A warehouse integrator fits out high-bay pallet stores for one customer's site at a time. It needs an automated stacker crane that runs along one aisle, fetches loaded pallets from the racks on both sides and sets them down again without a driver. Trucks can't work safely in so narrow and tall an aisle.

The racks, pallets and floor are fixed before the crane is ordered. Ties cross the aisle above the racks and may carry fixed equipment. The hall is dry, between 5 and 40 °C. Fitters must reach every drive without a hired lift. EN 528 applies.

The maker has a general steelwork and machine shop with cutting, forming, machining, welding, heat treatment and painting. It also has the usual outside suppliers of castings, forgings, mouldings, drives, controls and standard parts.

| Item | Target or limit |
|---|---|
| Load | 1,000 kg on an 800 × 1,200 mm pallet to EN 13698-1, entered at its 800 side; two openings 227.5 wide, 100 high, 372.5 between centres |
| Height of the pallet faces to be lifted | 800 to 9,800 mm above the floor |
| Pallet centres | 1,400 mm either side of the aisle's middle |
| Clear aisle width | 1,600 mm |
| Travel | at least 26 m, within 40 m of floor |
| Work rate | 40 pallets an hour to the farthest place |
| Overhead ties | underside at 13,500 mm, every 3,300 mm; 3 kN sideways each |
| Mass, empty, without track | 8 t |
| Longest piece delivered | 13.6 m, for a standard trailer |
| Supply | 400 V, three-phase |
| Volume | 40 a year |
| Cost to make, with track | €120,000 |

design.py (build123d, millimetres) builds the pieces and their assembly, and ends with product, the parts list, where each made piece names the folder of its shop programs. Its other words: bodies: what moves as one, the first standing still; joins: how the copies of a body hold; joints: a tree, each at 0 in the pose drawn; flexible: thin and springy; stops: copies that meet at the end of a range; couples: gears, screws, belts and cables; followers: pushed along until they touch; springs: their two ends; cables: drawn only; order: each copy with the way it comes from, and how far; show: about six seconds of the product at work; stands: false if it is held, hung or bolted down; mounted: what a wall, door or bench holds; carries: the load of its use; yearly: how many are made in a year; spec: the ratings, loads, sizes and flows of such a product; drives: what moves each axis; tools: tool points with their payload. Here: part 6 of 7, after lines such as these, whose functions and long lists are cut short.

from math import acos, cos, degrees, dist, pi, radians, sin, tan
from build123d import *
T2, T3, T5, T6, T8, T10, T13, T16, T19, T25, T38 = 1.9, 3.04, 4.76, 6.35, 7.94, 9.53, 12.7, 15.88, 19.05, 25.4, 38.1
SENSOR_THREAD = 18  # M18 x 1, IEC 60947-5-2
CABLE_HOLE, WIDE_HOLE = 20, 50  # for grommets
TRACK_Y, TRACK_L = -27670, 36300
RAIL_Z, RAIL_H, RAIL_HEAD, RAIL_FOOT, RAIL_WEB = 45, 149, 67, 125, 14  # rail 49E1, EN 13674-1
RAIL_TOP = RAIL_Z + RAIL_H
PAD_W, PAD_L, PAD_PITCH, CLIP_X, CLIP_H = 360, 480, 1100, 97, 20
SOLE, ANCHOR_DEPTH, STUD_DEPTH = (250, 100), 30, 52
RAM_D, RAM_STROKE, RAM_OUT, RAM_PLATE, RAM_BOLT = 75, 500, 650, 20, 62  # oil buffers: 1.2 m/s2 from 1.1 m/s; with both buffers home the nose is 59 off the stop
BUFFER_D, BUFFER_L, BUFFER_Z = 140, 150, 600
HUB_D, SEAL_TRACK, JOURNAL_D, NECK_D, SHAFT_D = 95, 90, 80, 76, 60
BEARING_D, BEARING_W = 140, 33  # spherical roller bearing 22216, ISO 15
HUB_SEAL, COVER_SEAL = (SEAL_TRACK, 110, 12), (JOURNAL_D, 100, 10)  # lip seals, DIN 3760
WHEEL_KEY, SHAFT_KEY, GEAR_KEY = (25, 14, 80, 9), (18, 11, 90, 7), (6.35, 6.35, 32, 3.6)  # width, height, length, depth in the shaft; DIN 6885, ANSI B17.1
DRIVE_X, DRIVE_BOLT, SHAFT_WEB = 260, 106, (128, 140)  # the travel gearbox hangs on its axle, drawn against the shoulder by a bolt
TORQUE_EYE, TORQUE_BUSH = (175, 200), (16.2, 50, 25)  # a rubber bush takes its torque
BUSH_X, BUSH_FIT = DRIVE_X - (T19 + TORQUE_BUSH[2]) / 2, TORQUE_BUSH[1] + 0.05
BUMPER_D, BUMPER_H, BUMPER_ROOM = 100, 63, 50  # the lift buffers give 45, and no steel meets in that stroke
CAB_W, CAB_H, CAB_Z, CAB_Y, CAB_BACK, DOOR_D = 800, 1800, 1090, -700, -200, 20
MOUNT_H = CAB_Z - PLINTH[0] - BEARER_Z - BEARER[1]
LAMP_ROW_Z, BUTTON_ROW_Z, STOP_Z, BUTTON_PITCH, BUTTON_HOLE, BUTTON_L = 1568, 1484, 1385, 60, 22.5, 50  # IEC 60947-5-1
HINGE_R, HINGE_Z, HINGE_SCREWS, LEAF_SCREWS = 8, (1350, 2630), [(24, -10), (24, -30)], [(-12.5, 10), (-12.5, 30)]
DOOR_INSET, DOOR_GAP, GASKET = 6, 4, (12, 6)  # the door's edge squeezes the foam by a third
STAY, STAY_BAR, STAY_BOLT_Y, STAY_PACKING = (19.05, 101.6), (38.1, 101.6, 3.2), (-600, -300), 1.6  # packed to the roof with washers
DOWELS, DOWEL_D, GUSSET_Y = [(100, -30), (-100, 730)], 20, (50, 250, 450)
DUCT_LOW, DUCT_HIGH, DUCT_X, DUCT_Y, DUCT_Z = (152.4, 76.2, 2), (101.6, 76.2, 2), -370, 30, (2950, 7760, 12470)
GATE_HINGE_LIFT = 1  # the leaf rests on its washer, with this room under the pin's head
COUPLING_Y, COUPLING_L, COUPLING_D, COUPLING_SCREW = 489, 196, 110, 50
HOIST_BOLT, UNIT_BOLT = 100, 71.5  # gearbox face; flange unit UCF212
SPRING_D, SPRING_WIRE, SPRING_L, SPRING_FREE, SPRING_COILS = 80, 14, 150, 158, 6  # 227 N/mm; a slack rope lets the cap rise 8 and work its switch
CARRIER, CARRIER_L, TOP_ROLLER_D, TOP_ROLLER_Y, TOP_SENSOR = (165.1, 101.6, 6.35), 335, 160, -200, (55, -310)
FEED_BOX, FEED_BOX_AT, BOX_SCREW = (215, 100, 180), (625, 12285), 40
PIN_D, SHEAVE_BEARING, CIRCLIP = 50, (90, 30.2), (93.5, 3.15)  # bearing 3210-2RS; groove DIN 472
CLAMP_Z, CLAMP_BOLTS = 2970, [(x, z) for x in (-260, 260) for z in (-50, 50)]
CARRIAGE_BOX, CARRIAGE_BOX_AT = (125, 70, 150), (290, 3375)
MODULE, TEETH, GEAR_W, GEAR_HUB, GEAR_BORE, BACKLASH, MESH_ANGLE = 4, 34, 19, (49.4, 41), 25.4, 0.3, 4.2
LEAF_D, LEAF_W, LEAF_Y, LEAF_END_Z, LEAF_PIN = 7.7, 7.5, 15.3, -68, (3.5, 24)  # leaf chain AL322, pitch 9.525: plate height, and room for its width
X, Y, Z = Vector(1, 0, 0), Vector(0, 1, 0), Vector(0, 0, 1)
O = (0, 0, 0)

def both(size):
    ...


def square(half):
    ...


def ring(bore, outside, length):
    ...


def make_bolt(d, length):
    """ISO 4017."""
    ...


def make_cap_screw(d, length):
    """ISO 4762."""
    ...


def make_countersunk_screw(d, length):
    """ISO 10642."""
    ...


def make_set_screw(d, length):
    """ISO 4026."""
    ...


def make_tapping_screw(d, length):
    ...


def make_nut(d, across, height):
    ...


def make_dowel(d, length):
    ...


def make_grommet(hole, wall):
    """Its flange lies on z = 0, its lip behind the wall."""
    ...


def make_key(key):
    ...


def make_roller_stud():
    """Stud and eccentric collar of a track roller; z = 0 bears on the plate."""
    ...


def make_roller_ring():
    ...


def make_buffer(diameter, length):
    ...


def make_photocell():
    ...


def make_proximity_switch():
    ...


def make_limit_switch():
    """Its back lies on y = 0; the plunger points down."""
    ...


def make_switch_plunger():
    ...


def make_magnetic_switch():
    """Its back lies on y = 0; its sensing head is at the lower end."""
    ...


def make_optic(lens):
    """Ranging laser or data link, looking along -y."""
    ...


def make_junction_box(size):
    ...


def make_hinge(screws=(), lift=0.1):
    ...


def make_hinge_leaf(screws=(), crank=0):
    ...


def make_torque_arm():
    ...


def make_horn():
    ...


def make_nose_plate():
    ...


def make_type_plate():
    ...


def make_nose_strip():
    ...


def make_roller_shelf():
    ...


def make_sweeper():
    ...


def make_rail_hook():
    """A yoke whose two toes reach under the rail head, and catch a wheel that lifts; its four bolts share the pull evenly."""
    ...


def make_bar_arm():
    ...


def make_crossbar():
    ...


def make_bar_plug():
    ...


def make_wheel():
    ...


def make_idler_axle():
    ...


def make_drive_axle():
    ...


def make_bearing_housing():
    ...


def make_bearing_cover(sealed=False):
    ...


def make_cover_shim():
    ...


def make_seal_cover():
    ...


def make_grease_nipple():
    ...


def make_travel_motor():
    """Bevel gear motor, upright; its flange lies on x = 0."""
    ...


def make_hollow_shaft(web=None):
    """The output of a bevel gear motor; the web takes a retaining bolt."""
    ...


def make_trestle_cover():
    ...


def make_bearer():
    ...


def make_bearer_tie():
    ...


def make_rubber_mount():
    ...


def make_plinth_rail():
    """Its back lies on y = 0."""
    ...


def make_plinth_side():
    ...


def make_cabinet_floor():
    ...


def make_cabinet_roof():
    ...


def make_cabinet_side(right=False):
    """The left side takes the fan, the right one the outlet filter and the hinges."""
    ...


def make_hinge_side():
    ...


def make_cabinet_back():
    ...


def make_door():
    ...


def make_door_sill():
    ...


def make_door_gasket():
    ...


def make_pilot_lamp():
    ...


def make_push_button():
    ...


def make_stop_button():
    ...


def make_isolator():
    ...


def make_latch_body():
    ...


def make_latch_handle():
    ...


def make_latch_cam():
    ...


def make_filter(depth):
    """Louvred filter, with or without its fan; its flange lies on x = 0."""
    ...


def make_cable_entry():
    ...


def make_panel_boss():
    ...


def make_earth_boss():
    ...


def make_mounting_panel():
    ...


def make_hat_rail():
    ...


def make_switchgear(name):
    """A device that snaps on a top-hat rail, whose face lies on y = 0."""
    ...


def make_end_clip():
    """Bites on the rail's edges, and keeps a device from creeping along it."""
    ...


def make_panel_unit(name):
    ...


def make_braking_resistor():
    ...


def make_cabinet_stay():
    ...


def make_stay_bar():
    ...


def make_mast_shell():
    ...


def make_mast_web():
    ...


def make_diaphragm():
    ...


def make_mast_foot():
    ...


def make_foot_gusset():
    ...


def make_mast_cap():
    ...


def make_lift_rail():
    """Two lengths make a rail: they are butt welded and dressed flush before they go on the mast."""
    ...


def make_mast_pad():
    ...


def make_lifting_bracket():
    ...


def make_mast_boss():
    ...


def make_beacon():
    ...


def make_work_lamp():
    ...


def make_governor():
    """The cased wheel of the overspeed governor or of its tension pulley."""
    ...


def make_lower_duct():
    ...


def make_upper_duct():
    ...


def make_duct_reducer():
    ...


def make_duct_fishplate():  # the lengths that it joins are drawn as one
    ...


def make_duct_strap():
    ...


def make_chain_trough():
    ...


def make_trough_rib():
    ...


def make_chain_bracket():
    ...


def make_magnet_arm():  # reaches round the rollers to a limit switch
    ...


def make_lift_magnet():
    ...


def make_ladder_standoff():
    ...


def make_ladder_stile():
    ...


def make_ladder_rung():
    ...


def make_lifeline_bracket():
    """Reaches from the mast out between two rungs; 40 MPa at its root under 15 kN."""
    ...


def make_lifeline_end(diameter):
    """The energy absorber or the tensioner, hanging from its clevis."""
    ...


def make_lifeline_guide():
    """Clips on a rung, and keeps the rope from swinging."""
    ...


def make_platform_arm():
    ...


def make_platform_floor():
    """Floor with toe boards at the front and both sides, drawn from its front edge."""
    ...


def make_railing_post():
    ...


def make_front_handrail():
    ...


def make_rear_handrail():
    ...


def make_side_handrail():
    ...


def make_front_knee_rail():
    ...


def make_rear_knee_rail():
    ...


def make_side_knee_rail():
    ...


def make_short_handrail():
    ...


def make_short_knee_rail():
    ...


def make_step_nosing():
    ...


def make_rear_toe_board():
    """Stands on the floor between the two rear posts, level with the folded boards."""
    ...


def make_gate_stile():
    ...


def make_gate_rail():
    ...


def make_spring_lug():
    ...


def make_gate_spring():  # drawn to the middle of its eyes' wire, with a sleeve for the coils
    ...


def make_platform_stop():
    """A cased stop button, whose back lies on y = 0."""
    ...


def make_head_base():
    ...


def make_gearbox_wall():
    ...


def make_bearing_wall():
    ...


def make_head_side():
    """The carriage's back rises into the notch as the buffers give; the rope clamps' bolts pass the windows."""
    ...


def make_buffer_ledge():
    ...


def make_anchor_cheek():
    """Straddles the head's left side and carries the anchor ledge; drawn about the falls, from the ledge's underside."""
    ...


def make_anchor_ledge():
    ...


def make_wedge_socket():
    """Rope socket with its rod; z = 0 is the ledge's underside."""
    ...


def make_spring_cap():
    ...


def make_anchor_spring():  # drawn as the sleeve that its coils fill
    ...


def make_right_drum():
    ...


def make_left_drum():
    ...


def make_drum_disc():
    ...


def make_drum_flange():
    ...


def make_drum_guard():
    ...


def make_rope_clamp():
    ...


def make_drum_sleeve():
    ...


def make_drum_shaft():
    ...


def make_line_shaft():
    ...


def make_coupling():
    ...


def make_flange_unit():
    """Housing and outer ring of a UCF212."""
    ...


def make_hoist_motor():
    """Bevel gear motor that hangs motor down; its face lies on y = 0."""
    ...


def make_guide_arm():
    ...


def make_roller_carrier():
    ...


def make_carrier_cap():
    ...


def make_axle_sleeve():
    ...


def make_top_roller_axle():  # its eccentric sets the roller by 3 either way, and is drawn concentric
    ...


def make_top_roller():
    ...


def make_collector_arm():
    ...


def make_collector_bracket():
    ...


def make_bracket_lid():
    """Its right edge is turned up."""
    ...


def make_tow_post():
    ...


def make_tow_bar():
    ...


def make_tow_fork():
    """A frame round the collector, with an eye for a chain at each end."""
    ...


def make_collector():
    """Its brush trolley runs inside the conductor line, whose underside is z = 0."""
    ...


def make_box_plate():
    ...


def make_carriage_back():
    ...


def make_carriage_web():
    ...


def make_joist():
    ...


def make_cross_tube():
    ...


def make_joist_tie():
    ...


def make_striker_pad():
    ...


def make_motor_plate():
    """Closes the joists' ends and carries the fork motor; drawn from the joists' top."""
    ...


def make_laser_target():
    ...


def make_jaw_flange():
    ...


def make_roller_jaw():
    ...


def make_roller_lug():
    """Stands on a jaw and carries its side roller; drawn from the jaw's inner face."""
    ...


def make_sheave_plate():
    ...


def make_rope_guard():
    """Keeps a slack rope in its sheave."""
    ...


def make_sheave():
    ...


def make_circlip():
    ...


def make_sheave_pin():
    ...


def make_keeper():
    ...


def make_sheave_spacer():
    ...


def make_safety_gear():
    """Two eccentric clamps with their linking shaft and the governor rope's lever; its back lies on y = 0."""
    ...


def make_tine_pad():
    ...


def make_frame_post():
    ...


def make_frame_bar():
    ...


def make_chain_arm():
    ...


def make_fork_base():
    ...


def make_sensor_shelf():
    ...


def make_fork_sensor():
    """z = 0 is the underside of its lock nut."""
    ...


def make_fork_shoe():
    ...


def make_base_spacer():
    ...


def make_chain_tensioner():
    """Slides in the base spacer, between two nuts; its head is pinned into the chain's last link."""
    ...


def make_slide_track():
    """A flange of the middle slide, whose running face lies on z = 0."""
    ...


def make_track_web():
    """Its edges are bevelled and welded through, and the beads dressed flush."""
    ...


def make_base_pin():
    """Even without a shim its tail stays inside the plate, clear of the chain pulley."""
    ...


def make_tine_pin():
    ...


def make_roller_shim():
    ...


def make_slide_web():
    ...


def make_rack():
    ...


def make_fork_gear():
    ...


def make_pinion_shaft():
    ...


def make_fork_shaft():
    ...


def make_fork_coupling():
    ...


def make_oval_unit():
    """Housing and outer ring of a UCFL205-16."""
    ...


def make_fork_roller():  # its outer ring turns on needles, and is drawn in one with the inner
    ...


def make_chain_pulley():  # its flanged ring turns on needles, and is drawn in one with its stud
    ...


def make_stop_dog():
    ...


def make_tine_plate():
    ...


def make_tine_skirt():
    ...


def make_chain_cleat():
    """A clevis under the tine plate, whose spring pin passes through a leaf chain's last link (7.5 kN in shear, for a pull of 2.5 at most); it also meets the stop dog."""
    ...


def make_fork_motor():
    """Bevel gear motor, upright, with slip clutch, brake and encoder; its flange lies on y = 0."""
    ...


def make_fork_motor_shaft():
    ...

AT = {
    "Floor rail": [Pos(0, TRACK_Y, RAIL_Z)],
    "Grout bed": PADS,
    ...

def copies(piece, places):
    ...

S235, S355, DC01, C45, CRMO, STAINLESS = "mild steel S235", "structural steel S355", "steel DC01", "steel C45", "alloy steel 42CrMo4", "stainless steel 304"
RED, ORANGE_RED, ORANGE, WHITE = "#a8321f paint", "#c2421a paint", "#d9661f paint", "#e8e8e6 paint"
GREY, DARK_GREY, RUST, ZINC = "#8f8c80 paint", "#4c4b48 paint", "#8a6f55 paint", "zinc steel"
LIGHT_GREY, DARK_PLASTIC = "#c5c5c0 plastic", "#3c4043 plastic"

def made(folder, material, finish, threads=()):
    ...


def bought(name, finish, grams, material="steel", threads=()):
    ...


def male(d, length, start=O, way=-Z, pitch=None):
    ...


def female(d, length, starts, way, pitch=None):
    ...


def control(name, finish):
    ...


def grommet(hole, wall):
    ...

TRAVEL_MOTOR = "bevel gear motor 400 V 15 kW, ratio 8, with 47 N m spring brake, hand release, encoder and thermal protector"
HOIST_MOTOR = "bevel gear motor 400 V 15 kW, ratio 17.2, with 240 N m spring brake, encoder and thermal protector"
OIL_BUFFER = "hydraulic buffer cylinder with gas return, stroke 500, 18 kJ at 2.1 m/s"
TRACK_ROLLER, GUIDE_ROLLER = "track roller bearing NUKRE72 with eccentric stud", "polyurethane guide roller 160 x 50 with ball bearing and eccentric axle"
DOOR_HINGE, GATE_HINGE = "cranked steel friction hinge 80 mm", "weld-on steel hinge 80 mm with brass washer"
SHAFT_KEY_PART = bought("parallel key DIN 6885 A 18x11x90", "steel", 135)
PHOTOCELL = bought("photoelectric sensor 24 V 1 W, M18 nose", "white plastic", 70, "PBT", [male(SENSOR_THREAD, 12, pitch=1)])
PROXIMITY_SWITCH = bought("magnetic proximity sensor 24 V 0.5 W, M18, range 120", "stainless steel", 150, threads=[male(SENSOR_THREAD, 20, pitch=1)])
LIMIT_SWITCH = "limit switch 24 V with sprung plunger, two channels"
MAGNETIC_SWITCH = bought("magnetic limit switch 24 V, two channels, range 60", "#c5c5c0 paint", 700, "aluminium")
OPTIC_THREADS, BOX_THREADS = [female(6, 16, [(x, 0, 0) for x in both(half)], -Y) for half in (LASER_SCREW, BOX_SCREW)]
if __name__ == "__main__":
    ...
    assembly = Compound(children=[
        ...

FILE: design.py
        *copies(make_trestle_cover(), AT["Trestle cover"]),  # Trestle cover
        *copies(make_bolt(8, 12), AT["Trestle bolt"]),  # Trestle bolt
        *copies(make_bearer(), AT["Bearer"]),  # Bearer
        *copies(make_bearer_tie(), AT["Bearer tie"]),  # Bearer tie
        *copies(make_nose_plate(), AT["Nose plate"]),  # Nose plate
        *copies(make_roller_shelf(), AT["Roller shelf"]),  # Roller shelf
        *copies(make_bolt(12, 40), AT["Nose bolt"]),  # Nose bolt
        *copies(make_cap_screw(6, 12), AT["End plate screw"]),  # End plate screw
        *copies(make_rail_hook(), AT["Rail hook"]),  # Rail hook
        *copies(make_bolt(16, 65), AT["Hook bolt"]),  # Hook bolt
        *copies(make_sweeper(), AT["Sweeper"]),  # Sweeper
        *copies(make_cap_screw(6, 16), AT["Sweeper screw"]),  # Sweeper screw
        *copies(make_roller_stud(), AT["Rail roller stud"]),  # Rail roller stud
        *copies(make_roller_ring(), AT["Rail roller"]),  # Rail roller
        *copies(make_nut(24, 36, 12), AT["Rail roller nut"]),  # Rail roller nut
        *copies(make_proximity_switch(), AT["Rail sensor"]),  # Rail sensor
        *copies(make_buffer(BUFFER_D, BUFFER_L), AT["Travel buffer"]),  # Travel buffer
        *copies(make_bar_arm(), AT["Bar arm"]),  # Bar arm
        *copies(make_crossbar(), AT["Crossbar"]),  # Crossbar
        *copies(make_bar_plug(), AT["Bar plug"]),  # Bar plug
        *copies(make_photocell(), AT["Bar photocell"]),  # Bar photocell
        *copies(make_magnetic_switch(), AT["Travel switch"]),  # Travel switch
        *copies(make_horn(), AT["Horn"]),  # Horn
        *copies(make_cap_screw(5, 55), AT["Switch screw"]),  # Switch screw
        *copies(make_optic(44), AT["Data link"]),  # Data link
        *copies(make_optic(36), AT["Ranging laser"]),  # Ranging laser
        *copies(make_cap_screw(6, 20), AT["Optic screw"]),  # Optic screw
        *copies(make_wheel(), AT["Wheel"]),  # Wheel
        *copies(make_idler_axle(), AT["Idler axle"]),  # Idler axle
        *copies(make_drive_axle(), AT["Drive axle"]),  # Drive axle
        *copies(make_key(WHEEL_KEY), AT["Wheel key"]),  # Wheel key
        *copies(make_bearing_housing(), AT["Bearing housing"]),  # Bearing housing
        *copies(ring(*HUB_SEAL), AT["Hub seal"]),  # Hub seal
        *copies(ring(110.05, BEARING_D, BEARING_W), AT["Wheel bearing outer"]),  # Wheel bearing outer
        *copies(ring(JOURNAL_D, 110, BEARING_W), AT["Wheel bearing inner"]),  # Wheel bearing inner
        *copies(make_cover_shim(), AT["Cover shim"]),  # Cover shim
        *copies(make_bearing_cover(), AT["Bearing cover"]),  # Bearing cover
        *copies(make_seal_cover(), AT["Seal cover"]),  # Seal cover
        *copies(ring(*COVER_SEAL), AT["Cover seal"]),  # Cover seal
        *copies(make_bolt(12, 50), AT["Cover bolt"]),  # Cover bolt
        *copies(make_grease_nipple(), AT["Grease nipple"]),  # Grease nipple
        *copies(make_key(SHAFT_KEY), AT["Drive key"]),  # Drive key
        *copies(make_travel_motor(), AT["Travel motor"]),  # Travel motor
        *copies(make_hollow_shaft(SHAFT_WEB), AT["Travel motor output"]),  # Travel motor output
        *copies(make_bolt(16, 40), AT["Drive bolt"]),  # Drive bolt
        *copies(make_torque_arm(), AT["Torque arm"]),  # Torque arm
        *copies(ring(TORQUE_BUSH[0], BUSH_FIT, TORQUE_BUSH[2]), AT["Torque bush"]),  # Torque bush
        *copies(make_bolt(16, 45), AT["Torque bolt"]),  # Torque bolt
        *copies(make_bolt(16, 40), AT["Axle bolt"]),  # Axle bolt
        *copies(make_mast_foot(), AT["Mast foot"]),  # Mast foot
        *copies(make_bolt(24, 60), AT["Foot bolt"]),  # Foot bolt
        *copies(make_dowel(DOWEL_D, 60), AT["Dowel"]),  # Dowel
        *copies(make_foot_gusset(), AT["Foot gusset"]),  # Foot gusset
        *copies(make_mast_shell(), AT["Mast shell"]),  # Mast shell
        *copies(make_mast_web(), AT["Mast web"]),  # Mast web
        *copies(make_diaphragm(), AT["Diaphragm"]),  # Diaphragm
        *copies(make_mast_cap(), AT["Mast cap"]),  # Mast cap
        *copies(make_lift_rail(), AT["Lift rail"]),  # Lift rail
        *copies(make_mast_pad(), AT["Mast pad"]),  # Mast pad
        *copies(make_lifting_bracket(), AT["Lifting bracket"]),  # Lifting bracket
        *copies(make_bolt(16, 25), AT["Bracket bolt"]),  # Bracket bolt
        *copies(make_mast_boss(), AT["Mast boss"]),  # Mast boss
        *copies(make_beacon(), AT["Beacon"]),  # Beacon
        *copies(make_work_lamp(), AT["Work lamp"]),  # Work lamp
        *copies(make_platform_stop(), AT["Platform stop"]),  # Platform stop
        *copies(make_cap_screw(8, 20), AT["Lamp screw"]),  # Lamp screw
        *copies(make_governor(), AT["Governor"]),  # Governor
        *copies(make_governor(), AT["Governor tensioner"]),  # Governor tensioner
        *copies(make_cap_screw(8, 55), AT["Governor screw"]),  # Governor screw
        *copies(make_stay_bar(), AT["Stay bar"]),  # Stay bar
        *copies(make_cabinet_stay(), AT["Cabinet stay"]),  # Cabinet stay
        *copies(make_duct_strap(), AT["Duct strap"]),  # Duct strap
        *copies(make_lower_duct(), AT["Lower duct"]),  # Lower duct
        *copies(make_upper_duct(), AT["Upper duct"]),  # Upper duct
        *copies(make_duct_reducer(), AT["Duct reducer"]),  # Duct reducer
        *copies(make_tapping_screw(4.2, 19), AT["Duct screw"]),  # Duct screw
        *copies(make_duct_fishplate(), AT["Duct fishplate"]),  # Duct fishplate
        *copies(make_tapping_screw(4.2, 13), AT["Fishplate screw"]),  # Fishplate screw
        *copies(make_grommet(CABLE_HOLE, DUCT_LOW[2]), AT["Small grommet"]),  # Small grommet
        *copies(make_grommet(WIDE_HOLE, DUCT_LOW[2]), AT["Large grommet"]),  # Large grommet
        *copies(make_trough_rib(), AT["Trough rib"]),  # Trough rib
        *copies(make_chain_trough(), AT["Chain trough"]),  # Chain trough
        *copies(make_chain_bracket(), AT["Chain bracket"]),  # Chain bracket
        *copies(make_magnet_arm(), AT["Magnet arm"]),  # Magnet arm
        *copies(make_lift_magnet(), AT["Lift magnet"]),  # Lift magnet
        *copies(make_cap_screw(5, 55), AT["Magnet screw"]),  # Magnet screw
        *copies(make_ladder_standoff(), AT["Ladder standoff"]),  # Ladder standoff
        *copies(make_ladder_stile(), AT["Ladder stile"]),  # Ladder stile
        *copies(make_ladder_rung(), AT["Ladder rung"]),  # Ladder rung
        *copies(make_cap_screw(10, 16), AT["Ladder bolt"]),  # Ladder bolt
        *copies(make_lifeline_bracket(), AT["Lifeline bracket"]),  # Lifeline bracket
        *copies(make_lifeline_end(28), AT["Lifeline tensioner"]),  # Lifeline tensioner
        *copies(make_lifeline_end(45), AT["Lifeline absorber"]),  # Lifeline absorber
        *copies(make_bolt(12, 55), AT["Lifeline bolt"]),  # Lifeline bolt
        *copies(make_nut(12, 18, 10.8), AT["Lifeline nut"]),  # Lifeline nut
        *copies(make_lifeline_guide(), AT["Lifeline guide"]),  # Lifeline guide
        *copies(make_platform_arm(), AT["Platform arm"]),  # Platform arm
        *copies(make_platform_floor(), AT["Platform floor"]),  # Platform floor
        *copies(make_step_nosing(), AT["Step nosing"]),  # Step nosing
        *copies(make_rear_toe_board(), AT["Rear toe board"]),  # Rear toe board
        *copies(make_bolt(8, 16), AT["Platform bolt"]),  # Platform bolt
        *copies(make_railing_post(), AT["Railing post"]),  # Railing post
        *copies(make_front_handrail(), AT["Front handrail"]),  # Front handrail
        *copies(make_rear_handrail(), AT["Rear handrail"]),  # Rear handrail
        *copies(make_side_handrail(), AT["Side handrail"]),  # Side handrail
        *copies(make_front_knee_rail(), AT["Front knee rail"]),  # Front knee rail
        *copies(make_rear_knee_rail(), AT["Rear knee rail"]),  # Rear knee rail
        *copies(make_side_knee_rail(), AT["Side knee rail"]),  # Side knee rail
        *copies(make_short_handrail(), AT["Short handrail"]),  # Short handrail
        *copies(make_short_knee_rail(), AT["Short knee rail"]),  # Short knee rail
        *copies(make_gate_stile(), AT["Gate stile"]),  # Gate stile
        *copies(make_gate_rail(), AT["Gate rail"]),  # Gate rail
        *copies(make_hinge(lift=GATE_HINGE_LIFT), AT["Gate hinge"]),  # Gate hinge
        *copies(make_hinge_leaf(), AT["Gate hinge leaf"]),  # Gate hinge leaf
        *copies(make_spring_lug(), AT["Spring lug"]),  # Spring lug
        *copies(make_cap_screw(8, 25), AT["Spring screw"]),  # Spring screw
        *copies(make_nut(8, 13, 4), AT["Spring nut"]),  # Spring nut
        *copies(make_gate_spring(), AT["Gate spring"]),  # Gate spring
        *copies(make_head_base(), AT["Head base"]),  # Head base
        *copies(make_bolt(20, 50), AT["Head bolt"]),  # Head bolt
        *copies(make_gearbox_wall(), AT["Gearbox wall"]),  # Gearbox wall
        *copies(make_bearing_wall(), AT["Bearing wall"]),  # Bearing wall
        *copies(make_head_side(), AT["Head side"]),  # Head side
        *copies(make_anchor_cheek(), AT["Anchor cheek"]),  # Anchor cheek
        *copies(make_anchor_ledge(), AT["Anchor ledge"]),  # Anchor ledge
        *copies(make_buffer_ledge(), AT["Buffer ledge"]),  # Buffer ledge
        *copies(make_drum_guard(), AT["Drum guard"]),  # Drum guard
        *copies(make_buffer(BUMPER_D, BUMPER_H), AT["Lift buffer"]),  # Lift buffer
        *copies(make_wedge_socket(), AT["Wedge socket"]),  # Wedge socket
        *copies(make_anchor_spring(), AT["Anchor spring"]),  # Anchor spring
        *copies(make_spring_cap(), AT["Spring cap"]),  # Spring cap
        *copies(make_nut(16, 24, 14.8), AT["Anchor nut"]),  # Anchor nut
        *copies(make_nut(16, 24, 8), AT["Anchor lock nut"]),  # Anchor lock nut
        *copies(make_limit_switch(), AT["Rope switch"]),  # Rope switch
        *copies(make_switch_plunger(), AT["Switch plunger"]),  # Switch plunger
        *copies(make_cap_screw(5, 55), AT["Rope switch screw"]),  # Rope switch screw
        *copies(make_right_drum(), AT["Right drum"]),  # Right drum
        *copies(make_left_drum(), AT["Left drum"]),  # Left drum
        *copies(make_drum_disc(), AT["Drum disc"]),  # Drum disc
        *copies(make_drum_flange(), AT["Drum flange"]),  # Drum flange
        *copies(make_rope_clamp(), AT["Rope clamp"]),  # Rope clamp
        *copies(make_bolt(10, 25), AT["Rope clamp bolt"]),  # Rope clamp bolt
        *copies(make_drum_sleeve(), AT["Drum sleeve"]),  # Drum sleeve
        *copies(make_drum_shaft(), AT["Drum shaft"]),  # Drum shaft
        *copies(make_line_shaft(), AT["Line shaft"]),  # Line shaft
        *copies(make_key(SHAFT_KEY), AT["Hoist key"]),  # Hoist key
        *copies(make_coupling(), AT["Coupling"]),  # Coupling
        *copies(make_set_screw(10, 20), AT["Coupling screw"]),  # Coupling screw
        *copies(make_flange_unit(), AT["Flange unit"]),  # Flange unit
        *copies(ring(SHAFT_D - 0.02, 80, 64), AT["Flange unit inner"]),  # Flange unit inner
        *copies(make_bolt(16, 35), AT["Flange unit bolt"]),  # Flange unit bolt
        *copies(make_hoist_motor(), AT["Hoist motor"]),  # Hoist motor
        *copies(make_hollow_shaft(), AT["Hoist motor output"]),  # Hoist motor output
        *copies(make_bolt(16, 45), AT["Hoist bolt"]),  # Hoist bolt
        *copies(make_guide_arm(), AT["Guide arm"]),  # Guide arm
        *copies(make_roller_carrier(), AT["Roller carrier"]),  # Roller carrier
        *copies(make_carrier_cap(), AT["Carrier cap"]),  # Carrier cap
        *copies(make_axle_sleeve(), AT["Axle sleeve"]),  # Axle sleeve
        *copies(make_grommet(CABLE_HOLE, CARRIER[2]), AT["Tube grommet"]),  # Tube grommet
        *copies(make_top_roller_axle(), AT["Top roller axle"]),  # Top roller axle
        *copies(make_top_roller(), AT["Top roller"]),  # Top roller
        *copies(make_nut(24, 36, 12), AT["Top roller nut"]),  # Top roller nut
        *copies(make_proximity_switch(), AT["Top sensor"]),  # Top sensor
        *copies(make_photocell(), AT["Top photocell"]),  # Top photocell
        *copies(make_collector_arm(), AT["Collector arm"]),  # Collector arm
        *copies(make_collector_bracket(), AT["Collector bracket"]),  # Collector bracket
        *copies(make_bracket_lid(), AT["Bracket lid"]),  # Bracket lid
        *copies(make_tow_post(), AT["Tow post"]),  # Tow post
        *copies(make_tow_bar(), AT["Tow bar"]),  # Tow bar
        *copies(make_tow_fork(), AT["Tow fork"]),  # Tow fork
        *copies(make_collector(), AT["Collector"]),  # Collector
        *copies(make_cap_screw(8, 20), AT["Collector screw"]),  # Collector screw
        *copies(make_box_plate(), AT["Box plate"]),  # Box plate
        *copies(make_junction_box(FEED_BOX), AT["Feed box"]),  # Feed box
        *copies(make_cap_screw(6, 16), AT["Feed box screw"]),  # Feed box screw
        *copies(make_rubber_mount(), AT["Rubber mount"]),  # Rubber mount
        *copies(make_nut(10, 16, 11.4), AT["Mount nut"]),  # Mount nut
        *copies(make_plinth_rail(), AT["Plinth rail"]),  # Plinth rail
        *copies(make_plinth_side(), AT["Plinth side"]),  # Plinth side
        *copies(make_type_plate(), AT["Type plate"]),  # Type plate
        *copies(make_nose_strip(), AT["Nose strip"]),  # Nose strip
        *copies(make_cap_screw(5, 8), AT["Type plate screw"]),  # Type plate screw
        *copies(make_bolt(10, 20), AT["Mount bolt"]),  # Mount bolt
        *copies(make_cabinet_floor(), AT["Cabinet floor"]),  # Cabinet floor
        *copies(make_bolt(8, 12), AT["Floor bolt"]),  # Floor bolt
        *copies(make_cabinet_side(), AT["Cabinet side"]),  # Cabinet side
        *copies(make_hinge_side(), AT["Hinge side"]),  # Hinge side
        *copies(make_cabinet_back(), AT["Cabinet back"]),  # Cabinet back
        *copies(make_cabinet_roof(), AT["Cabinet roof"]),  # Cabinet roof
        *copies(make_door_sill(), AT["Door sill"]),  # Door sill
        *copies(make_door_gasket(), AT["Door gasket"]),  # Door gasket
        *copies(make_grommet(WIDE_HOLE, T3), AT["Roof grommet"]),  # Roof grommet
        *copies(ring(6.4, 12, STAY_PACKING), AT["Stay washer"]),  # Stay washer
        *copies(make_cap_screw(6, 12), AT["Stay screw"]),  # Stay screw
        *copies(make_braking_resistor(), AT["Braking resistor"]),  # Braking resistor
        *copies(make_cap_screw(6, 16), AT["Resistor screw"]),  # Resistor screw
        *copies(make_nut(6, 10, 7), AT["Resistor nut"]),  # Resistor nut
        *copies(make_filter(95), AT["Filter fan"]),  # Filter fan
        *copies(make_filter(25), AT["Outlet filter"]),  # Outlet filter
        *copies(make_tapping_screw(4.2, 13), AT["Filter screw"]),  # Filter screw
        *copies(make_cable_entry(), AT["Cable entry"]),  # Cable entry
        *copies(make_cap_screw(5, 20), AT["Entry screw"]),  # Entry screw
        *copies(make_nut(5, 8, 6.2), AT["Entry nut"]),  # Entry nut
        *copies(make_panel_boss(), AT["Panel boss"]),  # Panel boss
        *copies(make_mounting_panel(), AT["Mounting panel"]),  # Mounting panel
        *copies(make_bolt(8, 16), AT["Panel bolt"]),  # Panel bolt
        *copies(make_bolt(8, 16), AT["Earth screw"]),  # Earth screw
        *copies(make_nut(8, 13, 6.8), AT["Earth nut"]),  # Earth nut
        *copies(make_earth_boss(), AT["Earth boss"]),  # Earth boss
        *copies(make_bolt(8, 12), AT["Earth bolt"]),  # Earth bolt
        *copies(make_hat_rail(), AT["Hat rail"]),  # Hat rail
        *copies(make_cap_screw(5, 8), AT["Hat rail screw"]),  # Hat rail screw
        *copies(make_switchgear("Upper terminals"), AT["Upper terminals"]),  # Upper terminals
        *copies(make_switchgear("Lower terminals"), AT["Lower terminals"]),  # Lower terminals
        *copies(make_switchgear("Main breaker"), AT["Main breaker"]),  # Main breaker
        *copies(make_switchgear("Contactor"), AT["Contactor"]),  # Contactor
        *copies(make_switchgear("Drive breaker"), AT["Drive breaker"]),  # Drive breaker
        *copies(make_switchgear("Power supply"), AT["Power supply"]),  # Power supply
        *copies(make_switchgear("Controller"), AT["Controller"]),  # Controller
        *copies(make_switchgear("Safety controller"), AT["Safety controller"]),  # Safety controller
        *copies(make_switchgear("Network switch"), AT["Network switch"]),  # Network switch
        *copies(make_switchgear("Brake relays"), AT["Brake relays"]),  # Brake relays
        *copies(make_switchgear("Control breaker"), AT["Control breaker"]),  # Control breaker
        *copies(make_switchgear("Brake breaker"), AT["Brake breaker"]),  # Brake breaker
        *copies(make_switchgear("Fuse block"), AT["Fuse block"]),  # Fuse block
        *copies(make_end_clip(), AT["End clip"]),  # End clip
        *copies(make_panel_unit("Mains filter"), AT["Mains filter"]),  # Mains filter
        *copies(make_panel_unit("Inverter"), AT["Inverter"]),  # Inverter
        *copies(make_panel_unit("Fork inverter"), AT["Fork inverter"]),  # Fork inverter

        *copies(make_cap_screw(6, 10), AT["Unit screw"]),  # Unit screw
        *copies(make_door(), AT["Door"]),  # Door
        *copies(make_hinge(HINGE_SCREWS), AT["Door hinge"]),  # Door hinge
        *copies(make_hinge_leaf(LEAF_SCREWS, DOOR_INSET), AT["Door hinge leaf"]),  # Door hinge leaf
        *copies(make_tapping_screw(4.2, 13), AT["Hinge screw"]),  # Hinge screw
        *copies(make_tapping_screw(4.2, 19), AT["Leaf screw"]),  # Leaf screw
        *copies(make_pilot_lamp(), AT["White lamp"]),  # White lamp
        *copies(make_pilot_lamp(), AT["Red lamp"]),  # Red lamp
        *copies(make_push_button(), AT["Push button"]),  # Push button
        *copies(make_push_button(), AT["Reset button"]),  # Reset button
        *copies(ring(BUTTON_HOLE, 90, 1), AT["Stop disc"]),  # Stop disc
        *copies(make_stop_button(), AT["Stop button"]),  # Stop button
        *copies(make_isolator(), AT["Isolator"]),  # Isolator
        *copies(make_latch_body(), AT["Latch body"]),  # Latch body
        *copies(make_nut(22, 27, 6), AT["Ring nut"]),  # Ring nut
        *copies(make_latch_handle(), AT["Latch handle"]),  # Latch handle
        *copies(make_latch_cam(), AT["Latch cam"]),  # Latch cam
        *copies(ring(5.3, 10, 1), AT["Cam washer"]),  # Cam washer
        *copies(make_cap_screw(5, 12), AT["Cam screw"]),  # Cam screw
        *copies(make_carriage_back(), AT["Carriage back"]),  # Carriage back
        *copies(make_carriage_web(), AT["Carriage web"]),  # Carriage web
        *copies(make_joist(), AT["Joist"]),  # Joist
        *copies(make_cross_tube(), AT["Cross tube"]),  # Cross tube
        *copies(make_joist_tie(), AT["Joist tie"]),  # Joist tie
        *copies(make_striker_pad(), AT["Striker pad"]),  # Striker pad
        *copies(make_motor_plate(), AT["Motor plate"]),  # Motor plate
        *copies(make_laser_target(), AT["Laser target"]),  # Laser target
        *copies(make_roller_jaw(), AT["Roller jaw"]),  # Roller jaw
        *copies(make_roller_lug(), AT["Roller lug"]),  # Roller lug
        *copies(make_jaw_flange(), AT["Jaw flange"]),  # Jaw flange
        *copies(make_bolt(16, 30), AT["Jaw bolt"]),  # Jaw bolt
        *copies(make_roller_stud(), AT["Lift roller stud"]),  # Lift roller stud
        *copies(make_roller_ring(), AT["Lift roller"]),  # Lift roller
        *copies(make_nut(24, 36, 12), AT["Lift roller nut"]),  # Lift roller nut
        *copies(make_sheave_plate(), AT["Sheave plate"]),  # Sheave plate
        *copies(make_rope_guard(), AT["Rope guard"]),  # Rope guard
        *copies(make_sheave(), AT["Sheave"]),  # Sheave
        *copies(ring(70.05, *SHEAVE_BEARING), AT["Sheave bearing outer"]),  # Sheave bearing outer
        *copies(ring(PIN_D, 70, SHEAVE_BEARING[1]), AT["Sheave bearing inner"]),  # Sheave bearing inner
        *copies(make_circlip(), AT["Circlip"]),  # Circlip
        *copies(make_sheave_spacer(), AT["Sheave spacer"]),  # Sheave spacer
        *copies(make_sheave_pin(), AT["Sheave pin"]),  # Sheave pin
        *copies(make_keeper(), AT["Keeper"]),  # Keeper
        *copies(make_bolt(10, 20), AT["Keeper bolt"]),  # Keeper bolt
        *copies(make_safety_gear(), AT["Safety gear"]),  # Safety gear
        *copies(make_bolt(16, 35), AT["Safety gear bolt"]),  # Safety gear bolt
        *copies(make_frame_post(), AT["Frame post"]),  # Frame post
        *copies(make_frame_bar(), AT["Frame bar"]),  # Frame bar
        *copies(make_photocell(), AT["Load photocell"]),  # Load photocell
        *copies(make_photocell(), AT["Rack photocell"]),  # Rack photocell
        *copies(make_chain_arm(), AT["Chain arm"]),  # Chain arm
        *copies(make_junction_box(CARRIAGE_BOX), AT["Carriage box"]),  # Carriage box
        *copies(make_cap_screw(6, 25), AT["Carriage box screw"]),  # Carriage box screw
        *copies(make_magnetic_switch(), AT["Lift switch"]),  # Lift switch
        *copies(make_cap_screw(5, 55), AT["Lift switch screw"]),  # Lift switch screw
        *copies(make_tine_pad(), AT["Tine pad"]),  # Tine pad
        *copies(make_fork_shoe(), AT["Fork shoe"]),  # Fork shoe
        *copies(make_bolt(12, 25), AT["Shoe bolt"]),  # Shoe bolt
        *copies(make_fork_base(), AT["Fork base"]),  # Fork base
        *copies(make_base_spacer(), AT["Base spacer"]),  # Base spacer
        *copies(make_chain_tensioner(), AT["Chain tensioner"]),  # Chain tensioner
        *copies(make_nut(8, 13, 6.8), AT["Tensioner nut"]),  # Tensioner nut
        *copies(make_nut(8, 13, 4), AT["Tensioner lock nut"]),  # Tensioner lock nut
        *copies(make_base_pin(), AT["Base pin"]),  # Base pin
        *copies(make_fork_roller(), AT["Base roller"]),  # Base roller
        *copies(make_roller_shim(), AT["Base shim"]),  # Base shim
        *copies(make_cap_screw(10, 12), AT["Stop screw"]),  # Stop screw
        *copies(make_sensor_shelf(), AT["Sensor shelf"]),  # Sensor shelf
        *copies(make_fork_sensor(), AT["Fork sensor"]),  # Fork sensor
        *copies(make_fork_gear(), AT["Fork gear"]),  # Fork gear
        *copies(make_key(GEAR_KEY), AT["Gear key"]),  # Gear key
        *copies(make_set_screw(6, 10), AT["Gear screw"]),  # Gear screw
        *copies(make_pinion_shaft(), AT["Pinion shaft"]),  # Pinion shaft
        *copies(make_fork_shaft(), AT["Fork shaft"]),  # Fork shaft
        *copies(make_fork_coupling(), AT["Fork coupling"]),  # Fork coupling
        *copies(make_oval_unit(), AT["Oval unit"]),  # Oval unit
        *copies(ring(GEAR_BORE - 0.02, 36, 34), AT["Oval unit inner"]),  # Oval unit inner
        *copies(make_bolt(14, 30), AT["Oval unit bolt"]),  # Oval unit bolt
        *copies(make_fork_motor(), AT["Fork motor"]),  # Fork motor
        *copies(make_fork_motor_shaft(), AT["Fork motor shaft"]),  # Fork motor shaft
        *copies(make_bolt(8, 25), AT["Fork motor bolt"]),  # Fork motor bolt
        *copies(make_slide_track(), AT["Slide track"]),  # Slide track
        *copies(make_track_web(), AT["Track web"]),  # Track web
        *copies(make_slide_web(), AT["Slide web"]),  # Slide web
        *copies(make_rack(), AT["Rack"]),  # Rack
        *copies(make_cap_screw(6, 16), AT["Rack screw"]),  # Rack screw
        *copies(make_chain_pulley(), AT["Chain pulley"]),  # Chain pulley
        *copies(make_stop_dog(), AT["Stop dog"]),  # Stop dog
        *copies(make_tine_plate(), AT["Tine plate"]),  # Tine plate
        *copies(make_tine_skirt(), AT["Tine skirt"]),  # Tine skirt
        *copies(make_tine_pin(), AT["Tine pin"]),  # Tine pin
        *copies(make_fork_roller(), AT["Tine roller"]),  # Tine roller
        *copies(make_roller_shim(), AT["Tine shim"]),  # Tine shim
        *copies(make_chain_cleat(), AT["Chain cleat"]),  # Chain cleat
        *copies(make_dowel(*LEAF_PIN), AT["Cleat pin"]),  # Cleat pin
        *copies(make_countersunk_screw(6, 16), AT["Cleat screw"]),  # Cleat screw
    ])

PAYLOAD = 1000  # kg
product = {
    "name": "Pallet stacker crane",
    "yearly": 40,
    "pieces": {
        "Floor rail": bought("rail 49E1 to EN 13674-1, welded run", RUST, 49.4 * TRACK_L),
        "Grout bed": bought("pad of non-shrink grout round two M16 anchor sleeves", "#c9cbc8 paint", 16500, "concrete", female(16, ANCHOR_DEPTH, [(x, 0, RAIL_Z - T10) for x in both(CLIP_X)], -Z)),
        "Rail plate": made("rail_plate", S235, ZINC),
        "Rail clip": bought("forged rail clip for M16", ZINC, 800),
        "Clip stud": bought("clip bolt M16x90 8.8 with flange nut", ZINC, 200, threads=[male(16, STUD_DEPTH)]),
        "End stop": bought("wedge-locking buffer stand for rail 49E1, 80 kN", "#e3b81c paint", 105000, threads=female(16, 40, [(x, 0, BUFFER_Z - RAIL_TOP + z) for x, z in square(RAM_BOLT)], Y)),
        "Oil buffer": bought(OIL_BUFFER, "black paint", 27000),
        "Buffer ram": bought(OIL_BUFFER, "chrome", 14000),
        "Buffer bolt": {"bought": "ISO4017 M16x45"},
        "Switch magnet": bought("actuating magnet on a floor stand", "black paint", 2200),
        "Rail magnet": bought("block magnet 100 x 16 x 50", "black paint", 400),
        "Top rail": bought("guide rail of hollow section 100 x 100 x 6.3, hung from the racks", "#3a4252 paint", 18.2 * TRACK_L, S235),
        "Hanger foot": made("hanger_foot", S235, "#3a4252 paint"),
        "Rail hanger": made("rail_hanger", S235, "#3a4252 paint"),
        "Conductor line": bought("enclosed conductor line, mains supply 400 V 63 A, 3 phases and earth", "#8d8068 plastic", 2.6 * TRACK_L, "PVC"),
        "Bottom beam": made("bottom_beam", S355, RED),
        "Bulkhead": made("bulkhead", S355, RED),
        "Wheel cheek": made("wheel_cheek", S355, RED),
        "End plate": made("end_plate", S355, RED),
        "Wheel lid": made("wheel_lid", S235, RED),
        "Torque lug": made("torque_lug", S355, RED),
        "Mast seat": made("mast_seat", S355, RED),
        "Beam conduit": made("beam_conduit", S235, RED),
        "Switch vane": made("switch_vane", S235, RED),
        "Switch plate": made("switch_plate", S235, RED),
        "Laser plate": made("laser_plate", S235, RED),
        "Front trestle": made("front_trestle", S235, RED),
        "Rear trestle": made("rear_trestle", S235, RED),
        "Trestle cover": made("trestle_cover", DC01, RED),
        "Trestle bolt": {"bought": "ISO4017 M8x12"},
        "Bearer": made("bearer", S235, RED),
        "Bearer tie": made("bearer_tie", S235, RED),
        "Nose plate": made("nose_plate", S355, RED),
        "Roller shelf": made("roller_shelf", S355, RED),
        "Nose bolt": {"bought": "ISO4017 M12x40"},
        "End plate screw": {"bought": "ISO4762 M6x12"},
        "Rail hook": made("rail_hook", S355, "blackened steel"),
        "Hook bolt": {"bought": "ISO4017 M16x65"},
        "Sweeper": made("sweeper", S235, ZINC),
        "Sweeper screw": {"bought": "ISO4762 M6x16"},
        "Rail roller stud": bought(TRACK_ROLLER, "steel", 550, threads=[male(24, 28, (0, 0, 22), Z, 1.5)]),
        "Rail roller": bought(TRACK_ROLLER, "steel", 520),
        "Rail roller nut": {"bought": "ISO4035 M24x1.5"},
        "Rail sensor": bought("coded magnetic safety sensor 24 V 1 W, two channels, M18, range 120", "stainless steel", 150, threads=[male(SENSOR_THREAD, 20, pitch=1)]),
        "Travel buffer": bought("cellular polyurethane crane buffer 140 x 150, stud M12", "#c8401a plastic", 1600, "polyurethane", [male(12, 15)]),
        "Bar arm": made("bar_arm", S235, RED),
        "Crossbar": made("crossbar", STAINLESS, "stainless steel"),
        "Bar plug": bought("rubber end plug for 2 inch tube", "grey rubber", 35, "rubber EPDM"),
        "Bar photocell": PHOTOCELL,
        "Travel switch": MAGNETIC_SWITCH,
        "Horn": bought("signal horn 24 V 3 W", LIGHT_GREY, 400, "ABS"),
        "Switch screw": {"bought": "ISO4762 M5x55"},
        "Data link": bought("optical Ethernet data link 24 V 5 W", "#8f8578 paint", 1200, "aluminium", OPTIC_THREADS),
        "Ranging laser": bought("laser distance sensor 24 V 6 W", "#c9c3b0 paint", 1300, "aluminium", OPTIC_THREADS),
        "Optic screw": {"bought": "ISO4762 M6x20"},
        "Wheel": made("wheel", CRMO, "steel"),
        "Idler axle": made("idler_axle", CRMO, "steel"),
        "Drive axle": made("drive_axle", CRMO, "steel"),
        "Wheel key": bought("parallel key DIN 6885 A 25x14x80", "steel", 205),
        "Bearing housing": made("bearing_housing", C45, "blackened steel"),
        "Hub seal": bought("radial lip seal DIN 3760 90x110x12", "black rubber", 70, "rubber NBR"),
        "Wheel bearing outer": bought("spherical roller bearing 22216 E", "steel", 1200),
        "Wheel bearing inner": bought("spherical roller bearing 22216 E", "steel", 900),
        "Cover shim": made("cover_shim", DC01, "blackened steel"),
        "Bearing cover": made("bearing_cover", C45, "blackened steel"),
        "Seal cover": made("seal_cover", C45, "blackened steel"),
        "Cover seal": bought("radial lip seal DIN 3760 80x100x10", "black rubber", 55, "rubber NBR"),
        "Cover bolt": {"bought": "ISO4017 M12x50"},
        "Grease nipple": bought("grease nipple DIN 71412 A M6", ZINC, 4, threads=[male(6, 6)]),
        "Drive key": SHAFT_KEY_PART,
        "Travel motor": bought(TRAVEL_MOTOR, "#24272a paint", 205000, "cast iron", female(16, 26, [(0, y, z) for y, z in square(DRIVE_BOLT)], X)),
        "Travel motor output": bought(TRAVEL_MOTOR, "steel", 5400),
        "Drive bolt": {"bought": "ISO4017 M16x40"},
        "Torque arm": made("torque_arm", S355, RED),
        "Torque bush": bought("bonded silent bush 16 x 50 x 25 with steel sleeves", "steel", 160),
        "Torque bolt": {"bought": "ISO4017 M16x45"},
        "Axle bolt": {"bought": "ISO4017 M16x40"},
        "Mast foot": made("mast_foot", S355, ORANGE_RED),
        "Foot bolt": {"bought": "ISO4017 M24x60"},
        "Dowel": {"bought": "ISO2338 20x60"},
        "Foot gusset": made("foot_gusset", S355, ORANGE_RED),
        "Mast shell": made("mast_shell", S355, ORANGE_RED),
        "Mast web": made("mast_web", S355, ORANGE_RED),
        "Diaphragm": made("diaphragm", S235, ORANGE_RED),
        "Mast cap": made("mast_cap", S355, ORANGE_RED),
        "Lift rail": made("lift_rail", S355, "steel"),
        "Mast pad": made("mast_pad", S235, ORANGE_RED),
        "Lifting bracket": made("lifting_bracket", S235, "#f0a41c paint"),
        "Bracket bolt": {"bought": "ISO4017 M16x25"},
        "Mast boss": made("mast_boss", S235, ORANGE_RED),
        "Beacon": bought("amber flashing beacon 24 V 5 W", "#e8761a plastic", 450, "PC"),
        "Work lamp": bought("LED floodlight 24 V 40 W", "#fff4d8 paint", 1900, "aluminium"),
        "Platform stop": bought("cased emergency stop switch 24 V, two channels, key release", "#e3b81c plastic", 300, "PC V0"),
        "Lamp screw": {"bought": "ISO4762 M8x20"},
        "Governor": bought("overspeed governor with 24 V switch, 200 mm wheel, trips at 0.9 m/s", "#e3b81c paint", 11000),
        "Governor tensioner": bought("sprung tension pulley for a governor rope, 200 mm", "#e3b81c paint", 8000),
        "Governor screw": {"bought": "ISO4762 M8x55"},
        "Stay bar": made("stay_bar", S235, ORANGE_RED),
        "Cabinet stay": made("cabinet_stay", S235, ORANGE_RED),
        "Duct strap": made("duct_strap", S235, ORANGE_RED),
        "Lower duct": made("lower_duct", S235, ZINC),
        "Upper duct": made("upper_duct", S235, ZINC),
        "Duct reducer": made("duct_reducer", S235, ZINC),
        "Duct screw": {"bought": "TAPPING 4.2x19"},
        "Duct fishplate": made("duct_fishplate", "galvanised steel DX51D", ZINC),
        "Fishplate screw": {"bought": "TAPPING 4.2x13"},
        "Small grommet": grommet(CABLE_HOLE, 2),
        "Large grommet": grommet(WIDE_HOLE, 2),
        "Trough rib": made("trough_rib", S235, ORANGE_RED),
        "Chain trough": made("chain_trough", S235, RED),
        "Chain bracket": made("chain_bracket", S235, RED),
        "Magnet arm": made("magnet_arm", S235, ORANGE_RED),
        "Lift magnet": bought("actuating magnet in a metal case", "black paint", 280),
        "Magnet screw": {"bought": "ISO4762 M5x55"},
        "Ladder standoff": made("ladder_standoff", S235, "#dedbd4 paint"),
        "Ladder stile": made("ladder_stile", S235, ZINC),
        "Ladder rung": made("ladder_rung", S235, ZINC),
        "Ladder bolt": {"bought": "ISO4762 M10x16"},
        "Lifeline bracket": made("lifeline_bracket", S355, ORANGE_RED),
        "Lifeline tensioner": bought("rope tensioner with clevis, EN 353-1", "stainless steel", 1100),
        "Lifeline absorber": bought("energy absorber with clevis, EN 353-1, 6 kN", "stainless steel", 1600),
        "Lifeline bolt": {"bought": "ISO4017 M12x55"},
        "Lifeline nut": {"bought": "ISO4032 M12"},
        "Lifeline guide": bought("rope guide clip for a 25 mm rung", "#e3b81c plastic", 110, "PA6"),
        "Platform arm": made("platform_arm", S235, ORANGE),
        "Platform floor": made("platform_floor", S235, ORANGE),
        "Step nosing": made("step_nosing", S235, ORANGE),
        "Rear toe board": made("rear_toe_board", S235, ORANGE),
        "Platform bolt": {"bought": "ISO4017 M8x16"},
        "Railing post": made("railing_post", S235, ORANGE),
        "Front handrail": made("front_handrail", S235, ORANGE),
        "Rear handrail": made("rear_handrail", S235, ORANGE),
        "Side handrail": made("side_handrail", S235, ORANGE),
        "Front knee rail": made("front_knee_rail", S235, ORANGE),
        "Rear knee rail": made("rear_knee_rail", S235, ORANGE),
        "Side knee rail": made("side_knee_rail", S235, ORANGE),
        "Short handrail": made("short_handrail", S235, ORANGE),
        "Short knee rail": made("short_knee_rail", S235, ORANGE),
        "Gate stile": made("gate_stile", S235, ORANGE),
        "Gate rail": made("gate_rail", S235, ORANGE),
        "Gate hinge": bought(GATE_HINGE, ORANGE, 110),
        "Gate hinge leaf": bought(GATE_HINGE, ORANGE, 55),
        "Spring lug": made("spring_lug", S235, ORANGE),
        "Spring screw": {"bought": "ISO4762 M8x25"},
        "Spring nut": {"bought": "ISO4035 M8"},
        "Gate spring": made("gate_spring", "spring steel", "blackened steel"),
        "Head base": made("head_base", S355, ORANGE_RED),
        "Head bolt": {"bought": "ISO4017 M20x50"},
        "Gearbox wall": made("gearbox_wall", S355, ORANGE_RED),
        "Bearing wall": made("bearing_wall", S355, ORANGE_RED),
        "Head side": made("head_side", S355, ORANGE_RED),
        "Anchor cheek": made("anchor_cheek", S355, ORANGE_RED),
        "Anchor ledge": made("anchor_ledge", S355, ORANGE_RED),
        "Buffer ledge": made("buffer_ledge", S355, ORANGE_RED),
        "Drum guard": made("drum_guard", S235, ORANGE_RED),
        "Lift buffer": bought("cellular polyurethane buffer 100 x 63, stud M12", "black plastic", 500, "polyurethane", [male(12, 15)]),
        "Wedge socket": bought("wedge socket EN 13411-7 for 12 mm rope, with M16 rod", ZINC, 1500, threads=[male(16, 60, (0, 0, SPRING_L + 53))]),
        "Anchor spring": made("anchor_spring", "spring steel", "blackened steel"),
        "Spring cap": made("spring_cap", S235, ZINC),
        "Anchor nut": {"bought": "ISO4032 M16"},
        "Anchor lock nut": {"bought": "ISO4035 M16"},
        "Rope switch": bought(LIMIT_SWITCH, "#c5c5c0 paint", 400, "aluminium"),
        "Switch plunger": bought(LIMIT_SWITCH, "steel", 48),
        "Rope switch screw": {"bought": "ISO4762 M5x55"},
        "Right drum": made("right_drum", S355, "steel"),
        "Left drum": made("left_drum", S355, "steel"),
        "Drum disc": made("drum_disc", S355, "steel"),
        "Drum flange": made("drum_flange", S355, "steel"),
        "Rope clamp": made("rope_clamp", S355, ZINC),
        "Rope clamp bolt": {"bought": "ISO4017 M10x25"},
        "Drum sleeve": made("drum_sleeve", S235, ZINC),
        "Drum shaft": made("drum_shaft", CRMO, "steel"),
        "Line shaft": made("line_shaft", CRMO, "steel"),
        "Hoist key": SHAFT_KEY_PART,
        "Coupling": bought("toothed shaft coupling, bores 60 with keyways, 3500 N m", "blackened steel", 14500, threads=female(10, 25, [(0, -COUPLING_D / 2, z) for z in both(COUPLING_SCREW)], Y)),
        "Coupling screw": {"bought": "ISO4026 M10x20"},
        "Flange unit": bought("flange bearing unit UCF212", "#2b4a7a paint", 3300, "cast iron"),
        "Flange unit inner": bought("flange bearing unit UCF212", "steel", 1000),
        "Flange unit bolt": {"bought": "ISO4017 M16x35"},
        "Hoist motor": bought(HOIST_MOTOR, "#c4c6c8 paint", 190000, "cast iron", female(16, 26, [(x, 0, z) for x, z in square(HOIST_BOLT)], -Y)),
        "Hoist motor output": bought(HOIST_MOTOR, "steel", 5400),
        "Hoist bolt": {"bought": "ISO4017 M16x45"},
        "Guide arm": made("guide_arm", S235, ORANGE_RED),
        "Roller carrier": made("roller_carrier", S235, WHITE),
        "Carrier cap": made("carrier_cap", S235, WHITE),
        "Axle sleeve": made("axle_sleeve", S235, WHITE),
        "Tube grommet": grommet(CABLE_HOLE, 6.4),
        "Top roller axle": bought(GUIDE_ROLLER, "steel", 1300, threads=[male(24, 35, (0, 0, 15 - CARRIER[1]), pitch=1.5)]),
        "Top roller": bought(GUIDE_ROLLER, "#c9a878 plastic", 3600),
        "Top roller nut": {"bought": "ISO4035 M24x1.5"},
        "Top sensor": PROXIMITY_SWITCH,
        "Top photocell": PHOTOCELL,
        "Collector arm": made("collector_arm", S235, ORANGE_RED),
        "Collector bracket": made("collector_bracket", S235, ORANGE_RED),
        "Bracket lid": made("bracket_lid", S235, ORANGE_RED),
        "Tow post": made("tow_post", S235, ORANGE_RED),
        "Tow bar": made("tow_bar", S235, ORANGE_RED),
        "Tow fork": made("tow_fork", S235, ZINC),
        "Collector": bought("current collector trolley with four sprung brushes, 400 V 63 A", "#d9c9a8 plastic", 1500, "PA6"),
        "Collector screw": {"bought": "ISO4762 M8x20"},
        "Box plate": made("box_plate", S235, ORANGE_RED),
        "Feed box": bought("terminal box 400 V 63 A, IP65", "#8c8682 paint", 2200, "aluminium", BOX_THREADS),
        "Feed box screw": {"bought": "ISO4762 M6x16"},
        "Rubber mount": bought("anti-vibration mount 64 x 20, stud M10x28 and socket M10", ZINC, 180, threads=[male(10, 28)] + female(10, 14, [(0, 0, MOUNT_H)], -Z)),
        "Mount nut": {"bought": "ISO7040 M10"},
        "Plinth rail": made("plinth_rail", S235, DARK_GREY),
        "Plinth side": made("plinth_side", S235, DARK_GREY),
        "Type plate": made("type_plate", "aluminium 5052-H32", "aluminium"),
        "Nose strip": made("nose_strip", "aluminium 5052-H32", "aluminium"),
        "Type plate screw": {"bought": "ISO4762 M5x8"},
        "Mount bolt": {"bought": "ISO4017 M10x20"},
        "Cabinet floor": made("cabinet_floor", DC01, GREY),
        "Floor bolt": {"bought": "ISO4017 M8x12"},
        "Cabinet side": made("cabinet_side", DC01, GREY),
        "Hinge side": made("hinge_side", DC01, GREY),
        "Cabinet back": made("cabinet_back", DC01, GREY),
        "Cabinet roof": made("cabinet_roof", DC01, GREY),
        "Door sill": made("door_sill", DC01, GREY),
        "Door gasket": bought("self-adhesive foam sealing strip 12 x 6", "black rubber", 55, "foam"),
        "Roof grommet": grommet(WIDE_HOLE, 3),
        "Stay washer": {"bought": "ISO7089 M6"},
        "Stay screw": {"bought": "ISO4762 M6x12"},
        "Braking resistor": bought("braking resistor 2 x 15 ohm in a galvanised case, with thermostat and thermal fuse", ZINC, 28000),
        "Resistor screw": {"bought": "ISO4762 M6x16"},
        "Resistor nut": {"bought": "ISO7040 M6"},
        "Filter fan": bought("filter fan 24 V 12 W", LIGHT_GREY, 900, "ABS V0"),
        "Outlet filter": bought("outlet filter grille", LIGHT_GREY, 300, "ABS V0"),
        "Filter screw": {"bought": "TAPPING 4.2x13"},
        "Cable entry": bought("cable entry plate with 8 strain-relief grommets", "black plastic", 120, "PA6"),
        "Entry screw": {"bought": "ISO4762 M5x20"},
        "Entry nut": {"bought": "ISO7040 M5"},
        "Panel boss": made("panel_boss", S235, GREY),
        "Mounting panel": made("mounting_panel", S235, ZINC),
        "Panel bolt": {"bought": "ISO4017 M8x16"},
        "Earth screw": {"bought": "ISO4017 M8x16"},
        "Earth nut": {"bought": "ISO4032 M8"},
        "Earth boss": made("earth_boss", STAINLESS, "stainless steel"),
        "Earth bolt": {"bought": "ISO4017 M8x12"},
        "Hat rail": bought("top-hat rail 35 x 7.5 to EN 60715", ZINC, 240),
        "Hat rail screw": {"bought": "ISO4762 M5x8"},
        "Upper terminals": bought("terminal blocks 400 V 63 A with earth terminals, with rail clip", LIGHT_GREY, 1100, "PC V0"),
        "Lower terminals": bought("terminal blocks 400 V 63 A with earth terminals, with rail clip", LIGHT_GREY, 1100, "PC V0"),
        "Main breaker": bought("circuit breaker 400 V 63 A, 4-pole, with rail clip", "white plastic", 600, "PC V0"),
        "Contactor": bought("safety contactor 400 V 65 A, coil 24 V, with rail clip", DARK_PLASTIC, 1100, "PC V0"),
        "Drive breaker": bought("motor circuit breaker 400 V, adjustable to 40 A, with rail clip", "white plastic", 450, "PC V0"),
        "Power supply": bought("power supply 400 V to 24 V 20 A, with rail clip", "aluminium", 1500, "PC V0"),
        "Controller": bought("PLC 24 V 15 W with 32 inputs and 16 outputs, with rail clip", DARK_PLASTIC, 1600, "PC V0"),
        "Safety controller": bought("safety controller 24 V 6 W, two channels, with rail clip", "#e3b81c plastic", 500, "PC V0"),
        "Network switch": bought("industrial Ethernet switch 24 V 4 W, with rail clip", DARK_PLASTIC, 300, "PC V0"),
        "Brake relays": bought("three brake relays 400 V 6 A, coils 24 V, with rail clip", LIGHT_GREY, 450, "PC V0"),
        "Control breaker": bought("circuit breaker 400 V 6 A, 3-pole, with rail clip", "white plastic", 380, "PC V0"),
        "Brake breaker": bought("circuit breaker 400 V 6 A, 3-pole, with rail clip", "white plastic", 380, "PC V0"),
        "Fuse block": bought("fuse block 24 V, four fuses of 6 A, with rail clip", LIGHT_GREY, 160, "PC V0"),
        "End clip": bought("end clip for a top-hat rail", LIGHT_GREY, 6, "PA6"),
        "Mains filter": bought("mains filter 400 V 63 A", "aluminium", 2600, "aluminium"),
        "Inverter": bought("frequency inverter drive 400 V 32 A, 64 A peak, with safe torque off and brake chopper", DARK_PLASTIC, 12000, "aluminium"),
        "Fork inverter": bought("frequency inverter drive 400 V 4 A, 8 A peak, with safe torque off", DARK_PLASTIC, 3500, "aluminium"),
        "Unit screw": {"bought": "ISO4762 M6x10"},
        "Door": made("door", DC01, GREY),
        "Door hinge": bought(DOOR_HINGE, ZINC, 110),
        "Door hinge leaf": bought(DOOR_HINGE, ZINC, 75),
        "Hinge screw": {"bought": "TAPPING 4.2x13"},
        "Leaf screw": {"bought": "TAPPING 4.2x19"},
        "White lamp": control("pilot lamp 24 V 0.5 W, white", "#ffe9c4 plastic"),
        "Red lamp": control("pilot lamp 24 V 0.5 W, red", "#8c2a26 plastic"),
        "Push button": control("push button switch 24 V, black", "black plastic"),
        "Reset button": control("push button switch 24 V, amber", "#b9794a plastic"),
        "Stop disc": bought("yellow backing disc 90", "#f6e9a8 plastic", 8, "PVC"),
        "Stop button": control("emergency stop switch 24 V, two channels", "#b3261e plastic"),
        "Isolator": control("main isolator switch 400 V 63 A", DARK_PLASTIC),
        "Latch body": bought("quarter-turn latch with handle", ZINC, 60, "zinc", [male(22, 20, pitch=1.5)]),
        "Ring nut": bought("panel nut M22x1.5", "black plastic", 3, "PA6", female(22, 6, [O], Z, 1.5)),
        "Latch handle": bought("quarter-turn latch with handle", "white plastic", 220, "PA6", female(5, 14, [(0, 0, -DOOR_D - T2 - T3)], Z)),
        "Latch cam": bought("ramped cam for a quarter-turn latch, 8 mm square", ZINC, 25),
        "Cam washer": {"bought": "ISO7089 M5"},
        "Cam screw": {"bought": "ISO4762 M5x12"},
        "Carriage back": made("carriage_back", S355, RED),
        "Carriage web": made("carriage_web", S355, RED),
        "Joist": made("joist", S355, RED),
        "Cross tube": made("cross_tube", S235, RED),
        "Joist tie": made("joist_tie", S235, RED),
        "Striker pad": made("striker_pad", S355, RED),
        "Motor plate": made("motor_plate", S235, RED),
        "Laser target": made("laser_target", S235, RED),
        "Roller jaw": made("roller_jaw", S355, RED),
        "Roller lug": made("roller_lug", S355, RED),
        "Jaw flange": made("jaw_flange", S355, RED),
        "Jaw bolt": {"bought": "ISO4017 M16x30"},
        "Lift roller stud": bought(TRACK_ROLLER, "steel", 550, threads=[male(24, 28, (0, 0, 22), Z, 1.5)]),
        "Lift roller": bought(TRACK_ROLLER, "steel", 520),
        "Lift roller nut": {"bought": "ISO4035 M24x1.5"},
        "Sheave plate": made("sheave_plate", S355, RED),
        "Rope guard": made("rope_guard", S235, RED),
        "Sheave": made("sheave", C45, "blackened steel"),
        "Sheave bearing outer": bought("double-row ball bearing 3210-2RS", "steel", 420),
        "Sheave bearing inner": bought("double-row ball bearing 3210-2RS", "steel", 300),
        "Circlip": {**bought("spring clip, retaining ring DIN 472 90x3", "blackened steel", 33, "spring steel"), "flexible": True},
        "Sheave spacer": made("sheave_spacer", S235, ZINC),
        "Sheave pin": made("sheave_pin", CRMO, "steel"),
        "Keeper": made("keeper", S235, ZINC),
        "Keeper bolt": {"bought": "ISO4017 M10x20"},
        "Safety gear": bought("pair of eccentric safety clamps with linkage, 2500 kg", "#e3b81c paint", 48000, threads=female(16, 26, [(x, 0, z) for x, z in CLAMP_BOLTS], -Y)),
        "Safety gear bolt": {"bought": "ISO4017 M16x35"},
        "Frame post": made("frame_post", S235, RED),
        "Frame bar": made("frame_bar", S235, RED),
        "Load photocell": PHOTOCELL,
        "Rack photocell": PHOTOCELL,
        "Chain arm": made("chain_arm", S235, RED),
        "Carriage box": bought("terminal box 400 V 16 A with field-bus inputs, IP65", "#4a3c34 paint", 900, "aluminium", BOX_THREADS),
        "Carriage box screw": {"bought": "ISO4762 M6x25"},
        "Lift switch": MAGNETIC_SWITCH,
        "Lift switch screw": {"bought": "ISO4762 M5x55"},
        "Tine pad": made("tine_pad", S235, RED),
        "Fork shoe": made("fork_shoe", S235, ZINC),
        "Shoe bolt": {"bought": "ISO4017 M12x25"},
